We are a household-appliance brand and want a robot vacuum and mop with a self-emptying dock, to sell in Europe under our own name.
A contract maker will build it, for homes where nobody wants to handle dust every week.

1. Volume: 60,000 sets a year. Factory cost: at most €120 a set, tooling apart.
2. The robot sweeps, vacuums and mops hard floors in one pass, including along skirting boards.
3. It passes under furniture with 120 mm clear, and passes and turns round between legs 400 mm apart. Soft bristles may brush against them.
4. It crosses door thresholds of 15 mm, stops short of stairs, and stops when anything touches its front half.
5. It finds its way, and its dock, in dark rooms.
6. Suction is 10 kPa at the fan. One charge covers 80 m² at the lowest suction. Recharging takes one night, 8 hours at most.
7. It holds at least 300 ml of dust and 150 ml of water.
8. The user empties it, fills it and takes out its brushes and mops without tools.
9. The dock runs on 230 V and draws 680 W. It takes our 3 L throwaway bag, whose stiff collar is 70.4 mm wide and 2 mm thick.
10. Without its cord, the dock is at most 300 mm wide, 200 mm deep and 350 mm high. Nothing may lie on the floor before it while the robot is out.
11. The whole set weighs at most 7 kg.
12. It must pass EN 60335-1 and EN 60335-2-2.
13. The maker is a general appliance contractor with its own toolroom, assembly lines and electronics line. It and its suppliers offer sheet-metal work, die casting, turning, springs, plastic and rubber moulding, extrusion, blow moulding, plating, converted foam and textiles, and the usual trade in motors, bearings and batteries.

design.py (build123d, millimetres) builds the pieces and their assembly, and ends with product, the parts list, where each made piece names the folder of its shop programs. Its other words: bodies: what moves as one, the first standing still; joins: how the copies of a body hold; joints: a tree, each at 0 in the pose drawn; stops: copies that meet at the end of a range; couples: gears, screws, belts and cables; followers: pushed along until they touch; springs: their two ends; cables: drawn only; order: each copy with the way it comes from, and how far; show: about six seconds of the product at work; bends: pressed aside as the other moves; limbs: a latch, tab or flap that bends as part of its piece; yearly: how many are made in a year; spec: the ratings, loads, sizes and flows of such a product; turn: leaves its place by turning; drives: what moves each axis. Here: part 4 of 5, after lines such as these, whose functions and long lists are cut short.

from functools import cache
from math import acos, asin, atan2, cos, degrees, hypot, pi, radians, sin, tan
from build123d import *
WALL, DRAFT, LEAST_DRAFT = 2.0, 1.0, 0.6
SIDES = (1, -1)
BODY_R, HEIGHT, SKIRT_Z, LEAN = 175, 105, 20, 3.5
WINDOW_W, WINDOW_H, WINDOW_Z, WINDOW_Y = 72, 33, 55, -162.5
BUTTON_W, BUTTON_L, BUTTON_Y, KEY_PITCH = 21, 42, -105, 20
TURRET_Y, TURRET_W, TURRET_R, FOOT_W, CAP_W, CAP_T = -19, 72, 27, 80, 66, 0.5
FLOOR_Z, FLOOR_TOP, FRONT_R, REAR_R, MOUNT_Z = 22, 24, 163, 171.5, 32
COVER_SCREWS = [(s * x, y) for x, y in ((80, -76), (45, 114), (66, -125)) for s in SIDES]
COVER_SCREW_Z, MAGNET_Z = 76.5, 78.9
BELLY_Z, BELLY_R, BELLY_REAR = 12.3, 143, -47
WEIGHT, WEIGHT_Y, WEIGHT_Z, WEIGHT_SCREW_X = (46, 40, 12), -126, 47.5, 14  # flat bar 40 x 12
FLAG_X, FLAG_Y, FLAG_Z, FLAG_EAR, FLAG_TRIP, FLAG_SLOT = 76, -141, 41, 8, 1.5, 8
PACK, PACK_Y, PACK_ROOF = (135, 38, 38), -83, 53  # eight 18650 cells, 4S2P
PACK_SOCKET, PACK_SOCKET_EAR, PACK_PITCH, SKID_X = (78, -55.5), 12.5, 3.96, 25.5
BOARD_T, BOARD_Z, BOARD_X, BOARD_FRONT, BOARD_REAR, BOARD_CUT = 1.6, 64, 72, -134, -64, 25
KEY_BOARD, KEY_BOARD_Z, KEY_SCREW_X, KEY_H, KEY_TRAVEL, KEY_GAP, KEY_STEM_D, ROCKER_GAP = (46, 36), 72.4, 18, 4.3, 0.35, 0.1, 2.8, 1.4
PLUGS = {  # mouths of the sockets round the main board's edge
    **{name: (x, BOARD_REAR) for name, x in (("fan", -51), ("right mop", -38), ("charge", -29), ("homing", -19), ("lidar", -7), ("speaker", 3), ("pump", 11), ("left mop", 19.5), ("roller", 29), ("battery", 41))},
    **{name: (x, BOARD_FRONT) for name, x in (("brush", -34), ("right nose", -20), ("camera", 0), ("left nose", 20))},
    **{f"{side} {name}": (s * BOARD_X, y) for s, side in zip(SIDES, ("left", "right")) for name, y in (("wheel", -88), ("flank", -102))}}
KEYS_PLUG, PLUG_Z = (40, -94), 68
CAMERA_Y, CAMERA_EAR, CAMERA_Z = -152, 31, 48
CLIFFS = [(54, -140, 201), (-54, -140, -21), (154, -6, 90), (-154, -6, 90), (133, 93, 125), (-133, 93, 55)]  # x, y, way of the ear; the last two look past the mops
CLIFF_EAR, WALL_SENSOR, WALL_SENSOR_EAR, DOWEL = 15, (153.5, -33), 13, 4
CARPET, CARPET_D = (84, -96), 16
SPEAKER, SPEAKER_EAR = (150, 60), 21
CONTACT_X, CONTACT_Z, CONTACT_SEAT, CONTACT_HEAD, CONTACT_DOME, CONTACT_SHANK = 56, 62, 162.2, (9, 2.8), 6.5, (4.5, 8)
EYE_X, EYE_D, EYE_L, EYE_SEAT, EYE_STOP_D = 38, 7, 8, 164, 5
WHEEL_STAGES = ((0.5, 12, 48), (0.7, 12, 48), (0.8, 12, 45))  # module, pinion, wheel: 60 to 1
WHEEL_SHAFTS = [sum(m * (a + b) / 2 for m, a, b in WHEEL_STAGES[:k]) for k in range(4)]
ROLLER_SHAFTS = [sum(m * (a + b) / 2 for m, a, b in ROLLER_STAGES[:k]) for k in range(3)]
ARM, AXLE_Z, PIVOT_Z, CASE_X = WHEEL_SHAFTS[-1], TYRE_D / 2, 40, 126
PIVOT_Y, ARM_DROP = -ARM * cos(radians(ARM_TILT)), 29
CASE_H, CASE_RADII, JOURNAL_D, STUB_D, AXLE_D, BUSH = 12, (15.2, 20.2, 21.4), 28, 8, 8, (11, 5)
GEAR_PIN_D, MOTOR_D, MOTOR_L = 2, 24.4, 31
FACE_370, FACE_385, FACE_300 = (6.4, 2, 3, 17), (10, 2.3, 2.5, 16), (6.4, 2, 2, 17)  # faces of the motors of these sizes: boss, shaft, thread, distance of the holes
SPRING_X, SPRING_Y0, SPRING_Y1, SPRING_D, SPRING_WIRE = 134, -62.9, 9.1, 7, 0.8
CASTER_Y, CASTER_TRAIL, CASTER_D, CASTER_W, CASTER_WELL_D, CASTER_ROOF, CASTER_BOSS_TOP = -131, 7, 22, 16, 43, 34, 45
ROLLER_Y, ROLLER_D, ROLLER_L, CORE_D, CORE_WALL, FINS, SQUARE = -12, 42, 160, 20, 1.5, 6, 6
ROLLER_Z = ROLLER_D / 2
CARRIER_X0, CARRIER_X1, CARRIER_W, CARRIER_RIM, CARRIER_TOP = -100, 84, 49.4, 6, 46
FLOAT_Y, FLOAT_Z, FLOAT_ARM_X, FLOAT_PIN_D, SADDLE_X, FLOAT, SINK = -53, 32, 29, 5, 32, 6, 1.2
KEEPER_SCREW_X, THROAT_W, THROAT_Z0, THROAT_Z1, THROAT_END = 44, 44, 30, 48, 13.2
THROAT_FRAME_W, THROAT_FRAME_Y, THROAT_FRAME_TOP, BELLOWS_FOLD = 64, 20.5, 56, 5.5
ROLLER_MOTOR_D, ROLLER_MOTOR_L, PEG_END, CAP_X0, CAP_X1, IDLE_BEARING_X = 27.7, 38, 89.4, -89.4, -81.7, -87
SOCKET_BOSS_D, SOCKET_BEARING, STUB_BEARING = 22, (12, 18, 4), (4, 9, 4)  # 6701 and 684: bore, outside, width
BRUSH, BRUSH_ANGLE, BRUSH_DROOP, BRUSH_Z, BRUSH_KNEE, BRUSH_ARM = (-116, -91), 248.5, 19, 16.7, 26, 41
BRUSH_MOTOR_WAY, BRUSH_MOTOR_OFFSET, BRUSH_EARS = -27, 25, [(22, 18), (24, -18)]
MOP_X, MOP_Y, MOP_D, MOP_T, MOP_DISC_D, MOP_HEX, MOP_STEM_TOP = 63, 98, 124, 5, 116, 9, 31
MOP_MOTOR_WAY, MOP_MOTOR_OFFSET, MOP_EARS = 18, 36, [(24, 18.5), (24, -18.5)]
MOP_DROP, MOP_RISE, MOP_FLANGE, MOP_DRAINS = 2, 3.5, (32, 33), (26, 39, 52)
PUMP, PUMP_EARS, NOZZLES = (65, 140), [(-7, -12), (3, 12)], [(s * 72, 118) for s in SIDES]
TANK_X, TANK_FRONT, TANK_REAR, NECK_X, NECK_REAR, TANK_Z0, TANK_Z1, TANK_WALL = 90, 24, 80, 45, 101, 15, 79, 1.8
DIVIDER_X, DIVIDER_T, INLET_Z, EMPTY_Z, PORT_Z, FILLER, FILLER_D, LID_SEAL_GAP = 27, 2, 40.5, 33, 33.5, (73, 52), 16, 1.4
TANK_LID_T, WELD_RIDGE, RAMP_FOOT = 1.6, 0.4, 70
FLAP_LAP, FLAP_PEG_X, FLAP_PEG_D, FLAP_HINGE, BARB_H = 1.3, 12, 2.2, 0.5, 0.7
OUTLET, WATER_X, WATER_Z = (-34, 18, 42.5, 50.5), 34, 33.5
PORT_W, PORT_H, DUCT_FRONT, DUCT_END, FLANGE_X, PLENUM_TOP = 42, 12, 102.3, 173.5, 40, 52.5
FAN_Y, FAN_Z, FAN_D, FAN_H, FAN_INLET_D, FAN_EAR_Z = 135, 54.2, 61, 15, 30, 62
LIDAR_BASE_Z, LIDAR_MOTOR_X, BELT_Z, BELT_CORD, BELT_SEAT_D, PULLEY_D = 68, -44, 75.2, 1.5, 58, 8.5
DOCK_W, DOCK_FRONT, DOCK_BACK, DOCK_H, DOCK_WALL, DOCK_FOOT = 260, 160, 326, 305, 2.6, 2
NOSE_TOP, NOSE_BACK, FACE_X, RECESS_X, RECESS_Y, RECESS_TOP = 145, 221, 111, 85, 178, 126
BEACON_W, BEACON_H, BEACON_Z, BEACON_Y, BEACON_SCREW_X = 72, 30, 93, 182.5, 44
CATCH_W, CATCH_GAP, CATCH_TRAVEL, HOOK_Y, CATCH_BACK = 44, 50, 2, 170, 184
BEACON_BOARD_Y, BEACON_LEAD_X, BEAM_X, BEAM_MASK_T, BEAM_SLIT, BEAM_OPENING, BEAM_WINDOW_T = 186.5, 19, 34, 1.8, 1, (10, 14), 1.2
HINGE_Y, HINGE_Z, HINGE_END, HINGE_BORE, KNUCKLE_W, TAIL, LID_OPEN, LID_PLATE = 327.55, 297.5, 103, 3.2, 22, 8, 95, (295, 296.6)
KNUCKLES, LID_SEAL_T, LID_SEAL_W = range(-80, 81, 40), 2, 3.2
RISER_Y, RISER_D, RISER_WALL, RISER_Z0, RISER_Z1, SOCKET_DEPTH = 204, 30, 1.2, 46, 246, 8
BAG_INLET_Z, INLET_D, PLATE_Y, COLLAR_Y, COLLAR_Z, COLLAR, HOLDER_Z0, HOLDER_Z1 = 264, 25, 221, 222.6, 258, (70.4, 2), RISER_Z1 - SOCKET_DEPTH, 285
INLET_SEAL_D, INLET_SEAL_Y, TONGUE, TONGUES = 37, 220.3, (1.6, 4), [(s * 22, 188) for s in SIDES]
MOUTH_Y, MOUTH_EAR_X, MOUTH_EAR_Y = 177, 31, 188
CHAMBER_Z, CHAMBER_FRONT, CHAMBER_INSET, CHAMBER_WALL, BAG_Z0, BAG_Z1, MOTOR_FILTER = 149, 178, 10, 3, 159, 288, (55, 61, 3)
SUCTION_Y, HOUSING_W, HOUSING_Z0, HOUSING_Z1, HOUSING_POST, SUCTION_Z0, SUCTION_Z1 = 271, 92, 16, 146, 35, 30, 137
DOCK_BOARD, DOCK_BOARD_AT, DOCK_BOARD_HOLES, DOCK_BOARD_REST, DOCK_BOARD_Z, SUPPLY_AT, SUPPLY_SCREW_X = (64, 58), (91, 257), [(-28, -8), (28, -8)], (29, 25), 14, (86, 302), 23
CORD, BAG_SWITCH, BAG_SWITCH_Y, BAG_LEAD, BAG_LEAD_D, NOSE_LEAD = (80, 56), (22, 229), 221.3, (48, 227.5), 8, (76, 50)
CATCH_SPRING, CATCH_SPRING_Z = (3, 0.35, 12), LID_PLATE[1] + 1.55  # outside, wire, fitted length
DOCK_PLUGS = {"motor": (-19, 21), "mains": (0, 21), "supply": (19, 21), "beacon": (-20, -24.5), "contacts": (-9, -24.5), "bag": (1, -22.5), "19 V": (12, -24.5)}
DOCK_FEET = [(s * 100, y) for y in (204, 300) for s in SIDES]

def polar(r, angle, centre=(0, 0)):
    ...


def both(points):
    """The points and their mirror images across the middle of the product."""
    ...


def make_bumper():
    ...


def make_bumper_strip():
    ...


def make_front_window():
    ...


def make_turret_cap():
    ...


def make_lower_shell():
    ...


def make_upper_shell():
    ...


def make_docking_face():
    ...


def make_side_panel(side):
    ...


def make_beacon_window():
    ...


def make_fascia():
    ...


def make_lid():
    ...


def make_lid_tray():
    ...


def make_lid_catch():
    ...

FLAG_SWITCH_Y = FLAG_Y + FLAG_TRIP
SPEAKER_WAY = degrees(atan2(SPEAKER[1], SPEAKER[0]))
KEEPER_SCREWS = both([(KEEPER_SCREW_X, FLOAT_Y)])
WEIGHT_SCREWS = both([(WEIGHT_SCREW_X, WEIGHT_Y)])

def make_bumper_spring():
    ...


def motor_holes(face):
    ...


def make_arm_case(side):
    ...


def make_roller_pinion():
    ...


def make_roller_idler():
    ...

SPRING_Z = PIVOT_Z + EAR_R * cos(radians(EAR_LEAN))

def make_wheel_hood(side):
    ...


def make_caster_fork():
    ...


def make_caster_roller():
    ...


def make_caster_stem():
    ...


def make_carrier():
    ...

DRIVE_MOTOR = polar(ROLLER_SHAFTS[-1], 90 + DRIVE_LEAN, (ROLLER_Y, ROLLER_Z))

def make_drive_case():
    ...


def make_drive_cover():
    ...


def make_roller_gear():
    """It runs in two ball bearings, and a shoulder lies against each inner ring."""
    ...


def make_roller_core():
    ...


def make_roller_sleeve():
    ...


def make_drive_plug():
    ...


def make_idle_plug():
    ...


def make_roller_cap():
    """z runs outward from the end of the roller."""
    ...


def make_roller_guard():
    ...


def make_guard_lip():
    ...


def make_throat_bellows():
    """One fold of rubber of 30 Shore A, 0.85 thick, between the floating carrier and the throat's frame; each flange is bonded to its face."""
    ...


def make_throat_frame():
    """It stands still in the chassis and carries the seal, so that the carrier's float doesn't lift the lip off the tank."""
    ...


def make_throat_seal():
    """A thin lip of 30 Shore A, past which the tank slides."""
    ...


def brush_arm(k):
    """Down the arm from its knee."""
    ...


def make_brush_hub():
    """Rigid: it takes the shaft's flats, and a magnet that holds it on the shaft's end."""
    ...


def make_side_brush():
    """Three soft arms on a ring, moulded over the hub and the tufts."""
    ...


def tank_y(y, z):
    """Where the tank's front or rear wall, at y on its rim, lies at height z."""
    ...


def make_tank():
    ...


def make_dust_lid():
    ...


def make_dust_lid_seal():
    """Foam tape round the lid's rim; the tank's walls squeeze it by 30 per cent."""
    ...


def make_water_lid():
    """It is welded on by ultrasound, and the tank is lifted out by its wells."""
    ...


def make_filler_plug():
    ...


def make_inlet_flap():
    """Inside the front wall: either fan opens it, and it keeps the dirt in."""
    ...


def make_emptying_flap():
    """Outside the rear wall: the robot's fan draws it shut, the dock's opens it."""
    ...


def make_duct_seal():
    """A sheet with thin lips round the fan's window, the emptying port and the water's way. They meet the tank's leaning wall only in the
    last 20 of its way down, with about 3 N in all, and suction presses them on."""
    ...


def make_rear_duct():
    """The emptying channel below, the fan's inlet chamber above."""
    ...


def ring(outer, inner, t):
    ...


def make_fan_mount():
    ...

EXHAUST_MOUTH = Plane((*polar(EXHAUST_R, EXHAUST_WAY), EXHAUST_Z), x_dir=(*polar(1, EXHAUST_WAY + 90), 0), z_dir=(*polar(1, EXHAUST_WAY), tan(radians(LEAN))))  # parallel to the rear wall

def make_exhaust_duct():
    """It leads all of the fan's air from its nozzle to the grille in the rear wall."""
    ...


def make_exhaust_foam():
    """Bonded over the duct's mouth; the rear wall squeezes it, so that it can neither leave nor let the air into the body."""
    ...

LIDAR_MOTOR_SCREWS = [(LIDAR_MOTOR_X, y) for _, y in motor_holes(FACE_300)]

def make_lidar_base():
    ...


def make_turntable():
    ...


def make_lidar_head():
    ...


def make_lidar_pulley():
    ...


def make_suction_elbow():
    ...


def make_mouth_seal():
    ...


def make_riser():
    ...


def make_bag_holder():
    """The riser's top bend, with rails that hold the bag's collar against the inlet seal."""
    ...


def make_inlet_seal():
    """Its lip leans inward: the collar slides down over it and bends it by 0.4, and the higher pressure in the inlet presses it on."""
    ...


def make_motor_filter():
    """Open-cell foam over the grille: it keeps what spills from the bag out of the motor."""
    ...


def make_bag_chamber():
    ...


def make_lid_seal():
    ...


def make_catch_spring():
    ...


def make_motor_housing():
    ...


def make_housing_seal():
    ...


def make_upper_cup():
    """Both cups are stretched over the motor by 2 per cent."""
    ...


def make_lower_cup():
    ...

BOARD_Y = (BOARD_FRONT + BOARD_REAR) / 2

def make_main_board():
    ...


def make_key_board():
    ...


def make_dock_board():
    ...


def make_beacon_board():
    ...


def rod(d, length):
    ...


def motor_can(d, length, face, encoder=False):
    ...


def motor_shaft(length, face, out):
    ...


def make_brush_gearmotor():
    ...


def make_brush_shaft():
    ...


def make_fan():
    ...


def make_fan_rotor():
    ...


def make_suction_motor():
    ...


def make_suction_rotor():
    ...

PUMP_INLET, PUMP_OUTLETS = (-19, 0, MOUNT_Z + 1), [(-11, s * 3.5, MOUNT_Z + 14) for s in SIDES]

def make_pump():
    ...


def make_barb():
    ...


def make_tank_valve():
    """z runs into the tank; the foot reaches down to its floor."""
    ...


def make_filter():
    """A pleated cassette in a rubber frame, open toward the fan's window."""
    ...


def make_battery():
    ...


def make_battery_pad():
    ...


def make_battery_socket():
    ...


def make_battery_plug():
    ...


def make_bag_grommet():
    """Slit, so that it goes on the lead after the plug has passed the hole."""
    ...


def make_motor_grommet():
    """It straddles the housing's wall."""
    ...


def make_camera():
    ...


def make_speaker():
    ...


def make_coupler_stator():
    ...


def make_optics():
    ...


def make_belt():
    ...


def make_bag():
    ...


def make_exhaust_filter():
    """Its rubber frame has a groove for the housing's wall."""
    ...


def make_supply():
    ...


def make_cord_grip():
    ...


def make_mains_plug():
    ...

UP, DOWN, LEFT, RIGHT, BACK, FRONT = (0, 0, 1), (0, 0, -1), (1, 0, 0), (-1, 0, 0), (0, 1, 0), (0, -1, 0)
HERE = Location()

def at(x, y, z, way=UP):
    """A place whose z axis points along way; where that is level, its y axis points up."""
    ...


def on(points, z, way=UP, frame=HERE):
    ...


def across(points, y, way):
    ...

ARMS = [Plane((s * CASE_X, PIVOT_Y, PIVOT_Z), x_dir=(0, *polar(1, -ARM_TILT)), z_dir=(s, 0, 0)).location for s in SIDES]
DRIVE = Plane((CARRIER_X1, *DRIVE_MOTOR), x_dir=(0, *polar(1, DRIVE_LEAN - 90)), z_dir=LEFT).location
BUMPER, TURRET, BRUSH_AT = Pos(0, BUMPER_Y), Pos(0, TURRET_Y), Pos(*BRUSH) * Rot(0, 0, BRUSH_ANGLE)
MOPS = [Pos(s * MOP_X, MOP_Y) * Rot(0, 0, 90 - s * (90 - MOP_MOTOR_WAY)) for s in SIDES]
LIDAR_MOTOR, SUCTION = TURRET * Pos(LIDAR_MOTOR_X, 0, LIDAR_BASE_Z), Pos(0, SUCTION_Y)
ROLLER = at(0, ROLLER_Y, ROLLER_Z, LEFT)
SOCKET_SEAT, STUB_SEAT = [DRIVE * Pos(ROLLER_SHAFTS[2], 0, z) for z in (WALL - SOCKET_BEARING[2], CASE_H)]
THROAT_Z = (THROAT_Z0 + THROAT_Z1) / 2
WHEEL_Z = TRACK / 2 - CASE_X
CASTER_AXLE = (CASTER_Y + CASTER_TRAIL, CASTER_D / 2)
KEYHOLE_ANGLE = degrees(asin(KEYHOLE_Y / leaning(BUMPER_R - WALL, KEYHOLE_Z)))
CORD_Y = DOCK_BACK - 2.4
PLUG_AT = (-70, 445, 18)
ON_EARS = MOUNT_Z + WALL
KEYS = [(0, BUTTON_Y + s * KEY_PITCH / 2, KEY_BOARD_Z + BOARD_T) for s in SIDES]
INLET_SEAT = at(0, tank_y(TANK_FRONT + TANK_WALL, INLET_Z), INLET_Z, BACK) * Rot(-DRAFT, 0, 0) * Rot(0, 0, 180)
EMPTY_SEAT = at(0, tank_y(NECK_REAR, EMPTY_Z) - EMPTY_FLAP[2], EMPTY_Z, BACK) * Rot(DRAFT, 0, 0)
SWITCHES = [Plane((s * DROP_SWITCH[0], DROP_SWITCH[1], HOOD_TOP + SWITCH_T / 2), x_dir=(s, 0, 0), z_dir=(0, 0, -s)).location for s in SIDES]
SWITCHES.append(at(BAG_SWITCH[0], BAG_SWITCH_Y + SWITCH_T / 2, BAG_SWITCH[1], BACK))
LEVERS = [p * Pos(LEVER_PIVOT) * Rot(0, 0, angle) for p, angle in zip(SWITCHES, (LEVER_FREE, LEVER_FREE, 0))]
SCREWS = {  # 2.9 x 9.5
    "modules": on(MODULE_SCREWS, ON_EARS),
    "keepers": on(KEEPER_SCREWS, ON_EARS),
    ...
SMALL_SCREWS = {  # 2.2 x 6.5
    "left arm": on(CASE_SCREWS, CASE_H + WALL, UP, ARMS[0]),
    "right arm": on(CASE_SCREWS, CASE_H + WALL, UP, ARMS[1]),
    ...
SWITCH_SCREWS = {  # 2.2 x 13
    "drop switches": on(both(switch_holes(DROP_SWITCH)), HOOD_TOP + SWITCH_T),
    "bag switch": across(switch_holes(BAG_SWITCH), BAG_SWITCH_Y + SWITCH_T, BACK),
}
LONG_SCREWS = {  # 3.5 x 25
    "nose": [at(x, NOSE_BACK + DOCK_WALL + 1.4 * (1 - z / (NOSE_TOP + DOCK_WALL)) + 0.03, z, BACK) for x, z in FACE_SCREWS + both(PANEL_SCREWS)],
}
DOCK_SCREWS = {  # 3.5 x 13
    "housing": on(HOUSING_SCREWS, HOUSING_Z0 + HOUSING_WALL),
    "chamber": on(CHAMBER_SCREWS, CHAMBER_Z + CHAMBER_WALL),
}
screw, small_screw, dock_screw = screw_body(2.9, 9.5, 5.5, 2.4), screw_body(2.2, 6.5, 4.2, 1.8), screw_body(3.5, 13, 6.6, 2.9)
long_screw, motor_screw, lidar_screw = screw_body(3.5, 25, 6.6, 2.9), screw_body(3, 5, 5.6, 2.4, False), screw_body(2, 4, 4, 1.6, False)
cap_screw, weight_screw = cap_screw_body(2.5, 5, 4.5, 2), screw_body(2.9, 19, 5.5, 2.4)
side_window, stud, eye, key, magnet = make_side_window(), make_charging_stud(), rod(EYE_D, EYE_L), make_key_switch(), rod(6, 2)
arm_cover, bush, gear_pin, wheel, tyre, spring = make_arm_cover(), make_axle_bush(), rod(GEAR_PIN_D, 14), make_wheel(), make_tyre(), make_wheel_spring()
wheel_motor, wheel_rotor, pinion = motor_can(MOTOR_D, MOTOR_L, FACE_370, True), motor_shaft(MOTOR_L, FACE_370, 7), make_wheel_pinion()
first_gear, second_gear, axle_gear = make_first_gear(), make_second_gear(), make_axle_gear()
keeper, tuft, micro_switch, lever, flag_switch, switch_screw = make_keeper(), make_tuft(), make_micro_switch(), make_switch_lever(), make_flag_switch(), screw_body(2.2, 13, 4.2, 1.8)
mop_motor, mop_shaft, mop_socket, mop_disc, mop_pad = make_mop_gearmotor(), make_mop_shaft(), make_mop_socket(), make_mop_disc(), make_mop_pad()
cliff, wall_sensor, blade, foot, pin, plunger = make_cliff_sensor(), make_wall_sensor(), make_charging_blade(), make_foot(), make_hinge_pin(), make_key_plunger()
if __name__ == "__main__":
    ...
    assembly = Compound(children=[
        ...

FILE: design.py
        TURRET * Pos(0, 0, HEIGHT - 1 - CAP_T) * make_turret_cap(),  # Turret cap-1
        BUMPER * make_bumper(),  # Bumper-1
        BUMPER * make_bumper_strip(),  # Bumper strip-1
        BUMPER * at(0, WINDOW_Y, WINDOW_Z, BACK) * make_front_window(),  # Front window-1
        *[BUMPER * Rot(0, 0, a) * side_window for a in (KEYHOLE_ANGLE, 180 - KEYHOLE_ANGLE)],  # Side window
        HERE * make_bumper_spring(),  # Bumper spring-1
        *[p * stud for p in across(both([(CONTACT_X, CONTACT_Z)]), CONTACT_SEAT, BACK)],  # Charging stud
        ARMS[0] * make_arm_case(1),  # Left arm case-1
        ARMS[1] * make_arm_case(-1),  # Right arm case-1
        *[arm * arm_cover for arm in ARMS],  # Arm cover
        *[arm * Pos(ARM, 0, z) * bush for arm in ARMS for z in (-10.7, WALL - BUSH[1])],  # Axle bush
        *[arm * wheel_motor for arm in ARMS],  # Wheel motor
        *[arm * wheel_rotor for arm in ARMS],  # Wheel motor rotor
        *[arm * pinion for arm in ARMS],  # Wheel pinion
        *[arm * Pos(WHEEL_SHAFTS[1], 0) * first_gear for arm in ARMS],  # First gear
        *[arm * Pos(WHEEL_SHAFTS[2], 0) * second_gear for arm in ARMS],  # Second gear
        *[arm * Pos(ARM, 0) * axle_gear for arm in ARMS],  # Axle gear
        *[arm * Pos(ARM, 0, WHEEL_Z) * wheel for arm in ARMS],  # Wheel
        *[arm * Pos(ARM, 0, WHEEL_Z) * tyre for arm in ARMS],  # Tyre
        *[p * gear_pin for p in [arm * Pos(x, 0) for arm in ARMS for x in WHEEL_SHAFTS[1:3]] + [DRIVE * Pos(ROLLER_SHAFTS[1], 0)]],  # Gear pin
        HERE * make_wheel_hood(1),  # Left wheel hood-1
        HERE * make_wheel_hood(-1),  # Right wheel hood-1
        *[at(s * SPRING_X, SPRING_Y0, SPRING_Z, BACK) * spring for s in SIDES],  # Wheel spring
        Pos(0, CASTER_Y) * make_caster_fork(),  # Caster fork-1
        at(0, *CASTER_AXLE, LEFT) * make_caster_roller(),  # Caster roller-1
        at(-11, *CASTER_AXLE, LEFT) * rod(3, 22),  # Caster axle-1
        Pos(0, CASTER_Y, CASTER_BOSS_TOP + 0.2) * make_caster_stem(),  # Caster stem-1
        HERE * make_carrier(),  # Roller carrier-1
        *[Pos(x, y, FLOAT_Z) * Rot(0, 0, 0 if x > 0 else 180) * keeper for x, y in KEEPER_SCREWS],  # Keeper
        DRIVE * make_drive_case(),  # Roller gear case-1
        DRIVE * make_drive_cover(),  # Roller gear cover-1
        DRIVE * motor_can(ROLLER_MOTOR_D, ROLLER_MOTOR_L, FACE_385),  # Roller motor-1
        DRIVE * motor_shaft(ROLLER_MOTOR_L, FACE_385, 7),  # Roller motor rotor-1
        DRIVE * make_roller_pinion(),  # Roller pinion-1
        DRIVE * Pos(ROLLER_SHAFTS[1], 0) * make_roller_idler(),  # Roller idler-1
        DRIVE * Pos(ROLLER_SHAFTS[2], 0) * make_roller_gear(),  # Roller gear-1
        SOCKET_SEAT * ring(13.6, SOCKET_BEARING[0], SOCKET_BEARING[2]),  # Socket bearing inner-1
        SOCKET_SEAT * ring(SOCKET_BEARING[1], 14.2, SOCKET_BEARING[2]),  # Socket bearing outer-1
        STUB_SEAT * ring(5.6, STUB_BEARING[0], STUB_BEARING[2]),  # Stub bearing inner-1
        STUB_SEAT * ring(STUB_BEARING[1], 6.2, STUB_BEARING[2]),  # Stub bearing outer-1
        ROLLER * make_roller_core(),  # Roller core-1
        ROLLER * make_roller_sleeve(),  # Roller sleeve-1
        DRIVE * Pos(ROLLER_SHAFTS[2], 0, ROLLER_L / 2 - CARRIER_X1) * make_drive_plug(),  # Drive plug-1
        at(-ROLLER_L / 2, ROLLER_Y, ROLLER_Z, RIGHT) * make_idle_plug(),  # Idle plug-1
        at(CAP_X1, ROLLER_Y, ROLLER_Z, RIGHT) * make_roller_cap(),  # Roller cap-1
        ROLLER * Pos(0, 0, IDLE_BEARING_X) * ring(4.3, 3, 3),  # Roller bearing inner-1
        ROLLER * Pos(0, 0, IDLE_BEARING_X) * ring(7, 4.9, 3),  # Roller bearing outer-1
        ROLLER * Pos(0, 0, IDLE_BEARING_X - 1) * rod(3, 16),  # Roller pin-1
        HERE * make_roller_guard(),  # Roller guard-1
        Pos(0, ROLLER_Y + 19, CARRIER_RIM - 5.2) * make_guard_lip(),  # Guard lip-1
        at(0, THROAT_END, THROAT_Z, BACK) * make_throat_bellows(),  # Throat bellows-1
        at(0, THROAT_FRAME_Y, THROAT_Z, BACK) * make_throat_frame(),  # Throat frame-1
        at(0, THROAT_FRAME_Y + WALL, THROAT_Z, BACK) * Rot(-DRAFT, 0, 0) * make_throat_seal(),  # Throat seal-1
        Pos(*BRUSH) * Rot(0, 0, BRUSH_MOTOR_WAY) * make_brush_gearmotor(),  # Brush gearmotor-1
        BRUSH_AT * make_brush_shaft(),  # Brush shaft-1
        BRUSH_AT * make_brush_hub(),  # Brush hub-1
        BRUSH_AT * make_side_brush(),  # Side brush-1
        *[BRUSH_AT * brush_arm(k).location * tuft for k in range(3)],  # Tuft
        *[p * mop_motor for p in MOPS],  # Mop gearmotor
        *[p * mop_shaft for p in MOPS],  # Mop shaft
        *[p * mop_socket for p in MOPS],  # Mop socket
        *[p * mop_disc for p in MOPS],  # Mop disc
        *[p * mop_pad for p in MOPS],  # Mop pad
        *[p * magnet for p in on(COVER_SCREWS[:4], MAGNET_Z) + on(both([(MOP_X, MOP_Y)]), MOP_STEM_TOP - 2) + on([BRUSH], 13)],  # Magnet
        Pos(*PUMP) * make_pump(),  # Pump-1
        at(WATER_X, DUCT_FRONT, WATER_Z, BACK) * make_barb(),  # Barb-1
        HERE * make_tank(),  # Tank-1
        HERE * make_dust_lid(),  # Dust lid-1
        HERE * make_dust_lid_seal(),  # Dust lid seal-1
        HERE * make_water_lid(),  # Water lid-1
        Pos(*FILLER, TANK_Z1 + TANK_LID_T) * make_filler_plug(),  # Filler plug-1
        INLET_SEAT * make_inlet_flap(),  # Inlet flap-1
        EMPTY_SEAT * make_emptying_flap(),  # Emptying flap-1
        at(WATER_X, tank_y(NECK_REAR, WATER_Z) - 0.05, WATER_Z, FRONT) * make_tank_valve(),  # Tank valve-1
        HERE * make_filter(),  # Filter-1
        HERE * make_rear_duct(),  # Rear duct-1
        HERE * make_duct_seal(),  # Duct seal-1
        Pos(0, FAN_Y, PLENUM_TOP) * make_fan_mount(),  # Fan mount-1
        Pos(0, FAN_Y, FAN_Z) * make_fan(),  # Fan-1
        Pos(0, FAN_Y, FAN_Z) * make_fan_rotor(),  # Fan rotor-1
        HERE * make_exhaust_duct(),  # Exhaust duct-1
        EXHAUST_MOUTH.location * make_exhaust_foam(),  # Exhaust foam-1
        TURRET * make_lidar_base(),  # Lidar base-1
        TURRET * make_turntable(),  # Lidar turntable-1
        TURRET * make_lidar_head(),  # Lidar head-1
        TURRET * make_optics(),  # Lidar optics-1
        TURRET * Pos(0, 0, LIDAR_BASE_Z - 3) * ring(19.9, 17, 5),  # Lidar bearing inner-1
        TURRET * Pos(0, 0, LIDAR_BASE_Z - 3) * ring(26, 20.5, 5),  # Lidar bearing outer-1
        TURRET * Pos(0, 0, LIDAR_BASE_Z - 5) * make_coupler_stator(),  # Coupler stator-1
        TURRET * Pos(0, 0, LIDAR_BASE_Z - 3) * rod(13, 6),  # Coupler rotor-1
        LIDAR_MOTOR * motor_can(MOTOR_D, 12.3, FACE_300),  # Lidar motor-1
        LIDAR_MOTOR * motor_shaft(12.3, FACE_300, 10),  # Lidar motor rotor-1
        TURRET * Pos(LIDAR_MOTOR_X, 0, BELT_Z) * make_lidar_pulley(),  # Lidar pulley-1
        TURRET * Pos(0, 0, BELT_Z) * make_belt(),  # Lidar belt-1
        *[p * lidar_screw for p in on(LIDAR_MOTOR_SCREWS, LIDAR_BASE_Z + WALL, UP, TURRET)],  # Lidar screw
        Pos(0, PACK_Y, PACK_ROOF - PACK[2] / 2) * make_battery(),  # Battery-1
        Pos(0, PACK_Y, BELLY_Z + WALL) * make_battery_pad(),  # Battery pad-1
        Pos(*PACK_SOCKET) * make_battery_socket(),  # Battery socket-1
        Pos(*PACK_SOCKET) * make_battery_plug(),  # Battery plug-1
        Pos(0, BOARD_Y, BOARD_Z) * make_main_board(),  # Main board-1
        Pos(0, BUTTON_Y, KEY_BOARD_Z) * make_key_board(),  # Key board-1
        *[Pos(p) * key for p in KEYS],  # Key switch
        *[Pos(p) * plunger for p in KEYS],  # Key plunger
        Pos(0, CAMERA_Y) * make_camera(),  # Obstacle sensor-1
        *[Pos(x, y) * Rot(0, 0, a) * cliff for x, y, a in CLIFFS],  # Cliff sensor
        *[Pos(*p) * wall_sensor for p in both([WALL_SENSOR])],  # Wall sensor
        *[Pos(s * FLAG_X, FLAG_SWITCH_Y) * flag_switch for s in SIDES],  # Bumper switch
        *[p * micro_switch for p in SWITCHES],  # Micro switch
        *[p * lever for p in LEVERS],  # Switch lever
        Pos(*CARPET, MOUNT_Z - 18) * rod(CARPET_D, 18),  # Carpet sensor-1
        *[p * eye for p in across(both([(EYE_X, CONTACT_Z)]), EYE_SEAT - EYE_L, BACK)],  # Homing receiver
        Pos(*SPEAKER) * Rot(0, 0, SPEAKER_WAY) * make_speaker(),  # Speaker-1
        HERE * make_lower_shell(),  # Lower shell-1
        HERE * make_upper_shell(),  # Upper shell-1
        HERE * make_docking_face(),  # Docking face-1
        HERE * make_side_panel(1),  # Left side panel-1
        HERE * make_side_panel(-1),  # Right side panel-1
        HERE * make_fascia(),  # Fascia-1
        at(0, BEACON_Y, BEACON_Z, FRONT) * make_beacon_window(),  # Beacon window-1
        at(0, BEACON_BOARD_Y + BOARD_T, BEACON_Z, FRONT) * make_beacon_board(),  # Beacon board-1
        *[Pos(0, 0, CONTACT_Z) * Rot(0, a, 0) * blade for a in (0, 180)],  # Charging blade
        HERE * make_lid(),  # Lid-1
        *[at(s * HINGE_END, HINGE_Y, HINGE_Z, (s, 0, 0)) * pin for s in SIDES],  # Hinge pin
        HERE * make_lid_tray(),  # Lid tray-1
        HERE * make_lid_catch(),  # Lid catch-1
        at(0, CATCH_BACK - 6, CATCH_SPRING_Z, BACK) * make_catch_spring(),  # Catch spring-1
        Pos(0, 0, LID_PLATE[0] - LID_SEAL_T) * make_lid_seal(),  # Lid seal-1
        HERE * make_suction_elbow(),  # Suction elbow-1
        at(0, MOUTH_Y, PORT_Z, FRONT) * make_mouth_seal(),  # Mouth seal-1
        Pos(0, RISER_Y, RISER_Z0) * make_riser(),  # Riser-1
        HERE * make_bag_holder(),  # Bag holder-1
        at(0, INLET_SEAL_Y, BAG_INLET_Z, BACK) * make_inlet_seal(),  # Inlet seal-1
        HERE * make_bag_chamber(),  # Bag chamber-1
        SUCTION * Pos(0, 0, CHAMBER_Z + CHAMBER_WALL) * make_motor_filter(),  # Motor filter-1
        Pos(*BAG_LEAD, CHAMBER_Z) * make_bag_grommet(),  # Bag grommet-1
        HERE * make_bag(),  # Bag-1
        HERE * make_motor_housing(),  # Motor housing-1
        SUCTION * Pos(0, 0, HOUSING_Z1) * make_housing_seal(),  # Housing seal-1
        SUCTION * Pos(0, 0, HOUSING_Z0) * make_motor_grommet(),  # Motor grommet-1
        SUCTION * make_upper_cup(),  # Upper cup-1
        SUCTION * make_lower_cup(),  # Lower cup-1
        SUCTION * make_suction_motor(),  # Suction motor-1
        SUCTION * make_suction_rotor(),  # Suction rotor-1
        SUCTION * Pos(0, 0, HOUSING_Z0) * make_exhaust_filter(),  # Exhaust filter-1
        Pos(*DOCK_BOARD_AT, DOCK_BOARD_Z) * make_dock_board(),  # Dock board-1
        Pos(*SUPPLY_AT, DOCK_BOARD_Z) * make_supply(),  # Power supply-1
        at(CORD[0], CORD_Y, CORD[1], BACK) * make_cord_grip(),  # Cord grip-1
        Pos(*PLUG_AT) * make_mains_plug(),  # Mains plug-1
        *[p * foot for p in on(DOCK_FEET, DOCK_FOOT)],  # Foot
        *[p * motor_screw for frame in ARMS for p in on(motor_holes(FACE_370), WALL, UP, frame)],  # Motor screw
        *[p * cap_screw for p in on(motor_holes(FACE_385), WALL, UP, DRIVE)],  # Roller motor screw
        *[p * weight_screw for p in on(WEIGHT_SCREWS, WEIGHT_Z + WEIGHT[2])],  # Weight screw
        *[p * screw for places in SCREWS.values() for p in places],  # Screw
        *[p * small_screw for places in SMALL_SCREWS.values() for p in places],  # Small screw
        *[p * switch_screw for places in SWITCH_SCREWS.values() for p in places],  # Switch screw
        *[p * dock_screw for places in DOCK_SCREWS.values() for p in places],  # Dock screw

        *[p * long_screw for places in LONG_SCREWS.values() for p in places],  # Long screw
    ])


# ---------------------------------------------------------------- the product
def made(**kinds):
    return {name.replace("_", " ").capitalize(): {"folder": name, "material": m, "finish": f, **(more[0] if more else {})} for name, (m, f, *more) in kinds.items()}


def unit(what, grams, finish="black plastic", material="plastic", **more):
    return {"bought": what, "grams": grams, "finish": finish, "material": material, **more}


def tapped(d, pitch, points, z0, z1):
    return [{"male": False, "d": d, "pitch": pitch, "from": [x, y, z0], "to": [x, y, z1]} for x, y in points]


def one(*names):
    return [f"{name}-1" for name in names]


def copies(name, *numbers):
    return [f"{name}-{k}" for k in numbers]


def screws(*groups):
    """The names of the screws in these groups."""
    names = {}
    for name, table in (("Screw", SCREWS), ("Small screw", SMALL_SCREWS), ("Switch screw", SWITCH_SCREWS), ("Dock screw", DOCK_SCREWS), ("Long screw", LONG_SCREWS)):
        for k, group in enumerate((g for g, places in table.items() for _ in places), 1):
            names.setdefault(group, []).append(f"{name}-{k}")
    return [name for group in groups for name in names[group]]


def put(names, way=None, travel=40, **more):
    return {"put": [names] if isinstance(names, str) else names, **({"from": list(way), "travel": travel} if way else {}), **more}


def hinge(name, on_body, place, axis, **more):
    return {"name": name, "type": "hinge", "on": on_body, "moves": name, "at": list(place), "axis": list(axis), **more}


def slide(name, on_body, place, axis, **more):
    return {**hinge(name, on_body, place, axis, **more), "type": "slide"}


def flap_limb(name, sizes, seat):
    w, h, t, _, opens = sizes
    root = 0.6 - h / 2
    return {"name": name.lower(), "of": f"{name}-1", "box": [[-w, root, -0.1], [w, h, t + 0.1]], "at": list((seat * Pos(0, root, FLAP_HINGE)).position), "axis": list(seat.x_axis.direction), "range": [0, opens]}


def shaft(frame, x):
    return tuple((frame * Pos(x, 0, WALL)).position)


def mesh(follows, drive, stage, between):
    return {"follows": follows, "drive": drive, "ratio": -stage[2] / stage[1], "between": between}


GLOSS, SATIN, INSIDE, TEAL, NATURAL, FOAM = "#0d0d0f plastic", "#38383a plastic", "#1e1e20 plastic", "#12999a plastic", "#e9e6dc plastic", "dark grey foam"
SMOKE, POM, V0 = "#050506 plastic", "acetal (POM)", "ABS V0"
WHEEL_MOTOR, ROLLER_MOTOR = "brushed motor 370, 14.4 V 6 W, with knurled shaft and Hall encoder", "brushed motor 385, 14.4 V 15 W, with knurled shaft"
BRUSH_MOTOR, MOP_MOTOR = "geared motor 14.4 V 2 W, 50:1", "geared motor 14.4 V 5 W, 50:1, with a steel hexagon socket sprung to 3 N"
LIDAR_DRIVE, BLOWER, KEY = "brushed motor 300, 5 V 0.4 W, with knurled shaft", "brushless motor 14.4 V 60 W with driver and blower, 10 kPa", "tactile switch 6 x 6 x 4.3"
SWITCH, SEALED_BEARING = "lever micro switch SS-5GL-F, 250 V 3 A", "sealed ball bearing 6701-2RS, 12 x 18 x 4"
SUCTION_MOTOR, COUPLER = "suction motor 230 V 650 W with thermal cut-out", "rotary coupler 5 V 1 W: coils, optical link and speed sensor"
PIECES = {
    **made(
        chassis=("ABS", INSIDE), bottom_cover=("ABS", INSIDE), nose_weight=("mild steel S235", "zinc steel"), rear_wall=("ABS", SATIN), top_cover=("ABS", GLOSS), top_panel=("PC", "#1a1412 plastic"),
        button=("PC", "#1c1c1e plastic"), turret_guard=("PC-ABS", GLOSS), turret_cap=("aluminium 5052-H32", "#96624c anodised aluminium"),
        bumper=("ABS", SATIN), bumper_strip=("ABS", INSIDE), front_window=("PC", SMOKE), side_window=("PC", SMOKE),
        bumper_spring=("stainless spring steel 301", "stainless steel", {"flexible": True}), charging_stud=("brass C260", "nickel"),
        left_arm_case=("ABS", INSIDE), right_arm_case=("ABS", INSIDE), arm_cover=("ABS", INSIDE), axle_bush=("sintered bronze", "bronze"),
        wheel_pinion=(POM, NATURAL), first_gear=("PA6", NATURAL), second_gear=(POM, NATURAL), axle_gear=("PA6", NATURAL),
        wheel=("ABS", SATIN), tyre=("TPE", "black rubber"), left_wheel_hood=("ABS", INSIDE), right_wheel_hood=("ABS", INSIDE), wheel_spring=("spring steel", "steel"),
        caster_fork=("PA6", INSIDE), caster_roller=(POM, TEAL), caster_stem=("cold-heading steel C10C", "zinc steel"),
        roller_carrier=("ABS", INSIDE), keeper=(POM, NATURAL), roller_gear_case=("PA6", INSIDE), roller_gear_cover=("PA6", INSIDE),
        roller_pinion=(POM, NATURAL), roller_idler=("PA6", NATURAL), roller_gear=(POM, NATURAL), roller_core=("ABS", INSIDE), roller_sleeve=("silicone", "dark grey rubber"),
        drive_plug=("ABS", TEAL), idle_plug=("ABS", TEAL), roller_cap=("ABS", TEAL), roller_guard=("ABS", TEAL), guard_lip=("rubber NBR", "black rubber"),
        throat_bellows=("rubber EPDM", "black rubber"), throat_frame=("ABS", INSIDE), throat_seal=("rubber EPDM", "black rubber"),
        brush_hub=("ABS", INSIDE), side_brush=("TPE", TEAL), mop_disc=("ABS", SATIN), mop_pad=("felt", "light grey felt"),
        tank=("ABS", "clear"), dust_lid=("ABS", "clear"), water_lid=("ABS", "clear"), filler_plug=("silicone", "#12999a rubber"),
        inlet_flap=("silicone", "grey rubber"), emptying_flap=("silicone", "grey rubber"),
        rear_duct=("ABS", INSIDE), duct_seal=("rubber EPDM", "black rubber"), fan_mount=("rubber NBR", "black rubber"), exhaust_duct=("ABS", INSIDE), exhaust_foam=("foam", FOAM),
        lidar_base=("PC-ABS", INSIDE), lidar_turntable=("PC-ABS", INSIDE), lidar_head=("ABS", TEAL), lidar_pulley=(POM, NATURAL), battery_pad=("foam", FOAM),
        main_board=("FR4", "green"), key_board=("FR4", "green"), dock_board=("FR4", "green"), beacon_board=("FR4", "green"),
        lower_shell=(V0, "#48484a plastic"), upper_shell=(V0, "#48484a plastic"), docking_face=(V0, GLOSS), left_side_panel=(V0, "#48484a plastic"), right_side_panel=(V0, "#48484a plastic"),
        fascia=("PC", "#171413 plastic"), beacon_window=("PC", SMOKE), charging_blade=("phosphor bronze", "nickel", {"flexible": True}),
        lid=("ABS", SATIN), lid_tray=("ABS", "#663c26 plastic"), lid_catch=(POM, INSIDE), catch_spring=("spring steel", "steel"), lid_seal=("foam", FOAM), hinge_pin=("cold-heading steel C10C", "zinc steel"),
        suction_elbow=("ABS", INSIDE), mouth_seal=("foam", FOAM), riser=("ABS", INSIDE), bag_holder=("ABS", INSIDE), bag_chamber=(V0, INSIDE),
        inlet_seal=("rubber EPDM", "black rubber"), motor_filter=("foam", FOAM),
        motor_housing=(V0, INSIDE), housing_seal=("foam", FOAM), upper_cup=("rubber EPDM", "black rubber"), lower_cup=("rubber EPDM", "black rubber")),
    "Wheel motor": unit(WHEEL_MOTOR, 59, "zinc steel", "steel", threads=tapped(3, 0.5, motor_holes(FACE_370), 0, -3.5)),
    "Wheel motor rotor": unit(WHEEL_MOTOR, 1, "steel", "steel"),
    "Roller motor": unit(ROLLER_MOTOR, 77, "zinc steel", "steel", threads=tapped(2.5, 0.45, motor_holes(FACE_385), 0, -3.5)),
    "Roller motor rotor": unit(ROLLER_MOTOR, 1.4, "steel", "steel"),
    "Lidar motor": unit(LIDAR_DRIVE, 21, "zinc steel", "steel", threads=tapped(2, 0.4, motor_holes(FACE_300), 0, -3.5)),
    "Lidar motor rotor": unit(LIDAR_DRIVE, 0.5, "steel", "steel"),
    "Brush gearmotor": unit(BRUSH_MOTOR, 60),
    "Brush shaft": unit(BRUSH_MOTOR, 4, "steel", "steel"),
    "Mop gearmotor": unit(MOP_MOTOR, 98),
    "Mop shaft": unit(MOP_MOTOR, 2, NATURAL),
    "Mop socket": unit(MOP_MOTOR, 10, "steel", "steel"),
    "Fan": unit(BLOWER, 135),
    "Fan rotor": unit(BLOWER, 8, NATURAL),
    "Suction motor": unit(SUCTION_MOTOR, 750, "zinc steel", "steel"),
    "Suction rotor": unit(SUCTION_MOTOR, 55, "aluminium", "steel"),
    "Coupler stator": unit(COUPLER, 8, "copper"),
    "Coupler rotor": unit(COUPLER, 4, "copper"),
    "Lidar optics": unit("laser triangulation module 5 V 0.8 W", 22),
    "Lidar belt": unit("square rubber belt 1.5 x 185", 0.6, "black rubber", "rubber"),  # stretched by 14 per cent
    "Lidar bearing inner": {"bought": "BEARING 6803"}, "Lidar bearing outer": {"bought": "BEARING 6803"},
    "Roller bearing inner": {"bought": "BEARING 683"}, "Roller bearing outer": {"bought": "BEARING 683"},
    "Socket bearing inner": unit(SEALED_BEARING, 1, "steel", "steel"), "Socket bearing outer": unit(SEALED_BEARING, 2.1, "steel", "steel"),
    "Stub bearing inner": {"bought": "BEARING 684"}, "Stub bearing outer": {"bought": "BEARING 684"},
    "Tuft": unit("tuft of nylon bristles 45 long", 0.3, "#2a2a2a plastic", "nylon", flexible=True),
    "Pump": unit("two-channel dosing pump 5 V 1 W", 28, NATURAL),
    "Barb": unit("barbed connector for silicone tube 2.5 x 4", 0.1, NATURAL),
    "Dust lid seal": unit("self-adhesive closed-cell foam tape, 3 wide and 2 thick", 0.3, FOAM, "foam"),
    "Tank valve": unit("check valve with suction foot", 0.5, NATURAL),
    "Filter": unit("pleated filter cassette in a rubber frame", 14, "white paper", "paper"),
    "Exhaust filter": unit("pleated exhaust filter in a rubber frame", 22, "white paper", "paper"),
    "Bag": unit("nonwoven dust bag 3 L with card collar", 32, "white fabric", "fabric"),
    "Battery": unit("lithium-ion pack 14.4 V 5200 mAh, 4S2P, with protection board and thermistor", 400, "blue plastic"),
    "Power supply": unit("power supply module 230 V to 19 V 1.2 A", 60),
    "Obstacle sensor": unit("obstacle sensor module 5 V 1 W: camera and two line lasers", 18),
    "Cliff sensor": unit("infrared cliff sensor 3.3 V", 3),
    "Wall sensor": unit("infrared wall sensor 3.3 V", 5),
    "Bumper switch": unit("slotted light barrier 3.3 V", 1.5),
    "Micro switch": unit(SWITCH, 1.5),
    "Switch lever": unit(SWITCH, 0.1, "steel", "steel"),
    "Battery socket": unit("keyed three-pole panel socket 10 A", 1.5, NATURAL),
    "Battery plug": unit("keyed three-pole plug 10 A", 1, NATURAL),
    "Bag grommet": unit("slit rubber grommet for a hole of 8", 0.4, "black rubber", "rubber"),
    "Motor grommet": unit("rubber edge grommet for a notch of 10", 0.7, "black rubber", "rubber"),
    "Key switch": unit(KEY, 0.25),
    "Key plunger": unit(KEY, 0.05),
    "Carpet sensor": unit("ultrasonic carpet sensor 3.3 V in a rubber sleeve", 5),
    "Homing receiver": unit("infrared receiver 38 kHz 3.3 V", 0.6),
    "Speaker": unit("boxed speaker 8 ohm 1 W", 14),
    "Cord grip": unit("strain relief for a 6.5 cord", 2, "black rubber", "rubber"),
    "Mains plug": unit("moulded plug CEE 7/17, 250 V 16 A", 45),
    "Foot": {"bought": "FOOT 12x2"}, "Magnet": {"bought": "MAGNET 6x2"},
    "Gear pin": {"bought": "ISO2338 2x14"}, "Roller pin": unit("steel pin 3 x 16, knurled at one end", 0.9, "steel", "steel"), "Caster axle": unit("steel pin 3 x 22, knurled at one end", 1.2, "steel", "steel"),
    "Screw": {"bought": "TAPPING 2.9x9.5"}, "Small screw": {"bought": "TAPPING 2.2x6.5"}, "Switch screw": {"bought": "TAPPING 2.2x13"},
    "Dock screw": {"bought": "TAPPING 3.5x13"}, "Long screw": {"bought": "TAPPING 3.5x25"}, "Weight screw": {"bought": "TAPPING 2.9x19"},
    "Motor screw": {"bought": "ISO7045 M3x5"}, "Lidar screw": {"bought": "ISO7045 M2x4"},
    "Roller motor screw": {"bought": "ISO4762 M2.5x5"},  # these four have a patch of thread lock
}

BODIES, JOINTS, JOINS, COUPLES, STOPS, DRIVES, SPRINGS, BENCH = {}, [], [], [], [], [], [], []
for k, (s, side, frame) in enumerate(zip(SIDES, ("left", "right"), ARMS), 1):
    case, hood, out, inward = f"{side.capitalize()} arm case-1", f"{side.capitalize()} wheel hood-1", (s, 0, 0), (-s, 0, 0)
    pair, own = (2 * k - 1, 2 * k), lambda *names, k=k: [f"{name}-{k}" for name in names]
    bushes, pins = copies("Axle bush", *pair), copies("Gear pin", *pair)
    BODIES |= {f"{side} arm": [case, *own("Arm cover", "Wheel motor"), *bushes, *pins, *copies("Motor screw", *pair), *screws(f"{side} arm")],
               f"{side} wheel": own("Wheel", "Tyre", "Axle gear") + screws(f"{side} wheel"), f"{side} second gear": own("Second gear"), f"{side} first gear": own("First gear"),
               f"{side} motor": own("Wheel motor rotor", "Wheel pinion"), f"{side} mop": own("Mop shaft"), f"{side} pad": own("Mop socket", "Mop disc", "Mop pad") + [f"Magnet-{4 + k}"]}
    JOINTS += [hinge(f"{side} arm", "robot", shaft(frame, 0), RIGHT, range=[0, ARM_DROP], lifted=True, holds_by="load"),
               *[hinge(f"{side} {name}", f"{side} arm", shaft(frame, x), LEFT) for name, x in zip(("motor", "first gear", "second gear", "wheel"), WHEEL_SHAFTS)],
               hinge(f"{side} mop", "robot", (s * MOP_X, MOP_Y, MOUNT_Z), UP),
               slide(f"{side} pad", f"{side} mop", (s * MOP_X, MOP_Y, MOUNT_Z - 4), UP, range=[-MOP_DROP, MOP_RISE], lifted=True, holds_by="load")]
    COUPLES += [mesh(f"{side} second gear", f"{side} wheel", WHEEL_STAGES[2], own("Second gear", "Axle gear")),
                mesh(f"{side} first gear", f"{side} second gear", WHEEL_STAGES[1], own("First gear", "Second gear")),
                mesh(f"{side} motor", f"{side} first gear", WHEEL_STAGES[0], own("Wheel pinion", "First gear"))]
    STOPS += [{"joint": f"{side} arm", "at": angle, "between": [case, hood]} for angle in (0, ARM_DROP)]
    STOPS += [{"joint": f"{side} pad", "at": end, "between": own("Mop socket", "Mop shaft")} for end in (-MOP_DROP, MOP_RISE)]
    SPRINGS.append({"copy": f"Wheel spring-{k}", "from": [f"{side} arm", [s * SPRING_X, SPRING_Y0, SPRING_Z]], "to": ["robot", [s * SPRING_X, SPRING_Y1, SPRING_Z]]})
    DRIVES += [{"joint": f"{side} wheel", "by": own("Wheel motor", "Wheel motor rotor"), "rated": 0.4, "peak": 0.9, "speed": 490, "brake": False},
               {"joint": f"{side} mop", "by": own("Mop gearmotor", "Mop shaft"), "rated": 0.2, "peak": 0.5, "speed": 1080, "brake": False}]
    JOINS += [*[[part, case, "press"] for part in bushes + pins],  # the bushes are keyed, and the pins shut in between case and cover
              [*own("Wheel pinion", "Wheel motor rotor"), "press"], [*own("Tyre", "Wheel"), "overmould"], [f"Magnet-{4 + k}", f"Mop disc-{k}", "glue"], [f"Magnet-{4 + k}", f"Mop socket-{k}", "magnet"],
              [*own("Mop pad", "Mop disc"), "glue"],  # the hook tape is glued to the disc, and the pad peels off it
              [f"Side window-{k}", "Bumper-1", "glue"], [f"Charging stud-{k}", "Rear wall-1", "press"], [f"Homing receiver-{k}", "Rear wall-1", "glue"],
              [f"Key switch-{k}", "Key board-1", "solder"], [f"Hinge pin-{k}", "Bag chamber-1", "press"]]
    BENCH += [{"group": f"{side} wheel", "steps": [put(own("Wheel")), put(own("Tyre"), in_place="poured")]},
              {"group": f"{side} arm", "steps": [
                  put(case), put(bushes[0], inward), put([bushes[1], *pins], out), put(own("Wheel motor", "Wheel motor rotor"), inward, 60), put(own("Wheel pinion"), out),
                  put(copies("Motor screw", *pair), out), put(own("First gear", "Axle gear"), out), put(own("Second gear"), out), put(own("Arm cover"), out), put(screws(f"{side} arm"), out),
                  put(f"@{side} wheel", inward), put(screws(f"{side} wheel"), inward)]},
              {"group": f"{side} mop", "steps": [put(own("Mop disc")), put(f"Magnet-{4 + k}", UP), put(own("Mop pad"), DOWN)]}]

BENCH += [
    {"group": "caster", "steps": [put("Caster fork-1"), put("Caster roller-1", DOWN), put("Caster axle-1", LEFT)]},
    {"group": "roller drive cover", "steps": [put("Roller gear cover-1"), put(one("Stub bearing inner", "Stub bearing outer"), RIGHT)]},
    {"group": "roller drive", "steps": [
        put("Roller gear case-1"), put(one("Socket bearing inner", "Socket bearing outer"), RIGHT), put("Gear pin-5", LEFT), put(one("Roller motor", "Roller motor rotor"), RIGHT),
        put("Roller pinion-1", LEFT), put(copies("Roller motor screw", 1, 2), LEFT), put("Roller idler-1", LEFT), put("Roller gear-1", LEFT), put("@roller drive cover", LEFT), put(screws("drive cover"), LEFT)]},
    {"group": "throat", "steps": [put("Throat frame-1"), put("Throat bellows-1", FRONT), put("Throat seal-1", BACK)]},
    {"group": "carrier", "steps": [put("Roller carrier-1"), put("@roller drive", LEFT, 60), put(screws("drive"), LEFT), put("@throat", BACK)]},
    {"group": "roller", "steps": [
        put("Roller core-1"), put("Roller sleeve-1", LEFT, 170), put("Drive plug-1", LEFT), put("Idle plug-1", RIGHT), put("Roller pin-1", RIGHT), put("Roller cap-1", RIGHT),
        put(one("Roller bearing inner", "Roller bearing outer"), RIGHT)]},
    {"group": "guard", "steps": [put("Roller guard-1"), put("Guard lip-1", DOWN)]},
    {"group": "side brush", "steps": [put(["Brush hub-1", *copies("Tuft", 1, 2, 3)]), put("Side brush-1", in_place="poured"), put("Magnet-7", DOWN)]},
    {"group": "rear duct", "steps": [put("Rear duct-1"), put("Barb-1", BACK), put("Duct seal-1", FRONT)]},
    {"group": "fan", "steps": [put(one("Fan", "Fan rotor")), put("Exhaust duct-1", RIGHT), put("Exhaust foam-1", BACK)]},
    {"group": "rear wall", "steps": [put("Rear wall-1"), put(copies("Charging stud", 1, 2), BACK), put(copies("Homing receiver", 1, 2), FRONT)]},
    {"group": "lidar", "steps": [
        put("Lidar base-1"), put(one("Lidar bearing inner", "Lidar bearing outer"), UP), put("Coupler stator-1", DOWN), put(one("Lidar motor", "Lidar motor rotor"), DOWN),
        put(copies("Lidar screw", 1, 2), UP), put("Lidar pulley-1", UP), put("Lidar turntable-1", UP), put("Coupler rotor-1", UP), put("Lidar optics-1", UP), put(screws("optics"), UP),
        put("Lidar belt-1", in_place="wound"), put("Lidar head-1", UP)]},
    {"group": "keys", "steps": [put("Key board-1"), put(one("Key switch", "Key plunger"), UP), put(["Key switch-2", "Key plunger-2"], UP)]},
    {"group": "top", "steps": [
        put("Top cover-1"), put("Turret guard-1", UP), put("Turret cap-1", UP), put("@lidar", DOWN, 90), put(screws("lidar"), DOWN),
        put("Button-1", DOWN), put("@keys", DOWN), put(screws("keys"), DOWN)]},
    {"group": "bumper", "steps": [put("Bumper-1"), put("Front window-1", BACK), put("Side window-1", RIGHT), put("Side window-2", LEFT)]},
    {"group": "bottom", "steps": [put("Bottom cover-1"), put("Battery pad-1", UP)]},
    {"group": "dust lid", "steps": [put("Dust lid-1"), put("Dust lid seal-1", in_place="wound")]},
    {"group": "tank", "steps": [
        put("Tank-1"), put("Inlet flap-1", path=[[0, 6, 0], [0, 0, 60]]), put("Emptying flap-1", BACK), put("Tank valve-1", path=[[0, -12, 0], [0, 0, 70]]), put("Filter-1", UP),
        put("Water lid-1", UP), put("Filler plug-1", UP), put("@dust lid", UP)]},
    {"group": "panel", "steps": [put("Top panel-1"), put(copies("Magnet", 1, 2, 3, 4), DOWN)]},
]
ROBOT_STEPS = [
    put("Chassis-1"), put("@caster", DOWN), put("Caster stem-1", UP), put("Nose weight-1", UP), put(copies("Weight screw", 1, 2), UP),
    put(["@left arm", "@right arm"], UP, 80), put(one("Left wheel hood", "Right wheel hood"), UP), put(screws("hoods"), UP),
    put(copies("Wheel spring", 1, 2), UP), put(one("Micro switch", "Switch lever"), UP), put(["Micro switch-2", "Switch lever-2"], UP), put(screws("drop switches"), UP),
    put("@carrier", UP, 90), put(copies("Keeper", 1, 2), UP), put(screws("keepers"), UP), put("@rear duct", UP, 60), put(screws("duct"), UP),
    put(one("Brush gearmotor", "Brush shaft"), UP, 60), put(one("Mop gearmotor", "Mop shaft", "Mop socket"), UP, 60), put(["Mop gearmotor-2", "Mop shaft-2", "Mop socket-2"], UP, 60),
    put(one("Pump", "Speaker", "Carpet sensor", "Battery socket") + copies("Cliff sensor", 1, 2, 3, 4, 5, 6) + copies("Wall sensor", 1, 2) + copies("Bumper switch", 1, 2), UP, 60), put(screws("modules"), UP, 60),
    put("Fan mount-1", UP), put("@fan", UP), put(screws("fan"), UP), put("Obstacle sensor-1", UP), put(screws("camera"), UP), put("Bumper spring-1", FRONT), put(screws("leaf"), FRONT),
    put("Main board-1", UP), put(screws("board"), UP), put("@rear wall", UP, 70), put(screws("rear wall"), DOWN), put("@top", UP, 70), put(screws("cover"), UP),
    put("@bumper", FRONT, 180), put("Bumper strip-1", DOWN), put(screws("strip"), DOWN), put("Battery-1", DOWN, 50), put("Battery plug-1", DOWN), put("@bottom", DOWN), put(screws("bottom"), DOWN),
    put("@roller", path=[[-8, 0, 0], [0, 0, -50]]), put("@guard", DOWN), put("@side brush", DOWN), put("@left mop", DOWN), put("@right mop", DOWN),
    put("@tank", UP, 75), put("@panel", UP)]
DOCK_BENCH = [
    {"group": "face", "steps": [
        put("Docking face-1"), put("Beacon window-1", FRONT), put("Beacon board-1", BACK), put(screws("beacon"), BACK), put(copies("Charging blade", 1, 2), BACK, 60), put(screws("blades"), BACK),
        put("Suction elbow-1", BACK, 50), put(screws("elbow"), BACK), put("Mouth seal-1", FRONT)]},
    {"group": "lid", "steps": [put("Lid-1"), put("Lid seal-1", DOWN)]},
    {"group": "bag holder", "steps": [put("Bag holder-1"), put("Inlet seal-1", BACK), put("Riser-1", DOWN), put(["Micro switch-3", "Switch lever-3"], BACK), put(screws("bag switch"), BACK)]},
    {"group": "chamber", "steps": [put("Bag chamber-1"), put("Motor filter-1", UP, 150), put("@bag holder", UP, 255), put("Bag grommet-1", UP, 150)]},
    {"group": "dock", "steps": [
        put("Lower shell-1"), put(copies("Foot", 1, 2, 3, 4), DOWN), put("@face", FRONT, 70), put(one("Left side panel", "Right side panel"), FRONT, 70), put(screws("nose"), BACK, 130),
        put(one("Dock board", "Power supply"), UP, 170), put(screws("dock board", "supply"), UP), put("Cord grip-1", BACK), put("Mains plug-1", BACK),
        put("Lower cup-1", UP, 170), put(one("Exhaust filter", "Motor grommet"), UP, 160), put(one("Suction motor", "Suction rotor"), UP, 150), put("Upper cup-1", UP), put("Motor housing-1", UP, 160),
        put(screws("housing"), UP, 160), put("Housing seal-1", UP), put("Upper shell-1", UP, 90), put("Fascia-1", FRONT), put("@chamber", UP, 255),
        put(screws("chamber"), UP, 150), put("Bag-1", UP, 140),
        put("@lid", UP), put("Hinge pin-1", LEFT, 110), put("Hinge pin-2", RIGHT, 110), put("Lid catch-1", path=[[0, 1.6, 0], [0, 0, 20]]), put("Catch spring-1", UP), put("Lid tray-1", UP)]},
]


def cable(d, *corners, body="robot", ends_on=None, finish="black rubber"):
    """Straight runs from corner to corner, with bends of a little over three diameters' radius."""
    points = [Vector(c) for c in corners]
    ways = [(b - a).normalized() for a, b in zip(points, points[1:])]
    through = [(body, points[0], ways[0])]
    for point, a, b in zip(points[1:], ways, ways[1:]):
        cut = 3.15 * d * tan(radians(a.get_angle(b)) / 2)
        through += [(body, point - a * cut, a), (body, point + b * cut, b)]
    through.append((ends_on or body, points[-1], ways[-1]))
    return {"d": d, "finish": finish, "through": [[on_body, [round(v, 2) for v in p], [round(v, 3) for v in way]] for on_body, p, way in through]}


def twin(d, *corners, finishes=("red plastic", "black plastic"), **more):
    """The two wires of a lead, side by side along the same way."""
    points = [Vector(c) for c in corners]
    ways = [(b - a).normalized() for a, b in zip(points, points[1:])]
    side = ways[0].cross(Vector(UP if abs(ways[0].Z) < 0.9 else BACK)).normalized() * (d / 2 + 0.05)
    shifts = [side]
    for a, b in zip(ways, ways[1:]):
        mitre = (a + b).normalized()
        shifts.append(side - a * (side.dot(mitre) / a.dot(mitre)))
        side = side - mitre * (2 * side.dot(mitre))
    return [cable(d, *[p + shift * s for p, shift in zip(points, shifts + [side])], finish=finish, **more) for s, finish in zip(SIDES, finishes)]


def out_of(plug, reach, pin=0):
    """From inside a socket of the main board straight outward; pin shifts it along the edge."""
    x, y = PLUGS[plug]
    runs = (-7 if plug in ("battery", "roller") else -4, reach)
    if y in (BOARD_REAR, BOARD_FRONT):
        return [(x + pin, y + (run if y == BOARD_REAR else -run), PLUG_Z) for run in runs]
    return [(x + (run if x > 0 else -run), y + pin, PLUG_Z) for run in runs]


def up_from(plug, z, pin=0):
    x, y = DOCK_BOARD_AT[0] + DOCK_PLUGS[plug][0] + pin, DOCK_BOARD_AT[1] + DOCK_PLUGS[plug][1]
    return (x, y, DOCK_BOARD_Z + BOARD_T + (10 if DOCK_PLUGS[plug][1] > 0 else 4 if plug == "bag" else 6)), (x, y, z)


def down_to(place, start, end):
    return (*place, start), (*place, end)


def right_lane(x, z):
    """Past the lidar, then between the tank's bay and the right wheel."""
    return (-66, -55, z), (x, 0, z), (x, 89, z)


def left_lane(x, z):
    """Under the lidar, behind the roller's motor, then between the tank's bay and the left wheel."""
    return (x + 6, -45, z), (x + 12, 14 - x / 4, z), (100 - x / 5, 14 - x / 4, z)


def battery_wire(pin, d, finish):
    """From the pack to its plug under the floor, and from the socket to the main board."""
    x, y, z, lane = PACK_SOCKET[0] + pin, PACK_Y + 3 - pin, FLOOR_Z - 3.5, 8.5 - 0.6 * pin
    return [cable(d, (PACK[0] / 2, y, z), (x, y, z), (x, PACK_SOCKET[1] - 2.9, z), finish=finish),
            cable(d, *down_to((x, PACK_SOCKET[1]), ON_EARS, 46), (x, BOARD_REAR + lane, PLUG_Z), *out_of("battery", lane, pin)[::-1], finish=finish)]


def through_nose(dx, dz):
    return [(NOSE_LEAD[0] + dx, y, NOSE_LEAD[1] + dz) for y in (NOSE_BACK + 18, NOSE_BACK - 12)]


# Rails: 230 V 3 A from the mains plug through the dock board's time-lag fuse; 19 V 1.2 A from the power supply; 5 V 60 mA on the dock board;
# 14.4 V 7 A from the battery through the main board's fuse and main switch; 5 V 2 A and 3.3 V 2 A from its converters, cut from the sensors in standby.
# Wheel motors: a DRV8871 each (limited to 1.64 A), with Hall encoder and drop switch on the 2 A wheel sockets; a drop or cliff signal or a key stops all drives,
# and a long press on the start key opens the main switch. Roller (3.5 A, on a 10 A socket), mops (1 A), side brush (0.4 A): a MOSFET with diode and shunt each;
# pump and lidar motor (5 V): a MOSFET with diode each. Fan (4.2 A): its own driver, with speed input and output, on the fan socket.
# Lidar and obstacle sensor: 5 V, and serial lines to the navigation computer.
# Cliff, wall, carpet and bumper sensors: 3.3 V inputs on the nose and flank sockets. Homing receivers, keys and speaker: their own sockets.
# Charging: dock board, blades, studs (plus on the robot's left), charge socket, the main board's charger (1 A, then 16.76 V), battery. Suction motor (2.8 A): the dock board's 12 A relay,
# whose coil is fed through the bag switch; the motor's plug fits no other socket. Beacon: three outputs of the dock's controller.
RED, GREY, TUBE, MAINS = "red plastic", "grey plastic", "clear", ("brown plastic", "blue plastic")
MOP_MOTOR_AT, EYE_Y, STUD_Y = polar(MOP_MOTOR_OFFSET, MOP_MOTOR_WAY, (MOP_X, MOP_Y)), EYE_SEAT - EYE_L, CONTACT_SEAT - CONTACT_SHANK[1] + 1
OUTLETS = [(PUMP[0] + x, PUMP[1] + y, z) for x, y, z in PUMP_OUTLETS]
CABLES = [
    *battery_wire(PACK_PITCH, 2, RED), *battery_wire(0, 1.2, GREY), *battery_wire(-PACK_PITCH, 2, "black rubber"),  # plus, thermistor, minus
    *twin(1.4, *out_of("roller", 6), (34, -44, 62), (36, DRIVE_MOTOR[0], 62), (CARRIER_X1 - ROLLER_MOTOR_L, DRIVE_MOTOR[0], 62), ends_on="carrier"),
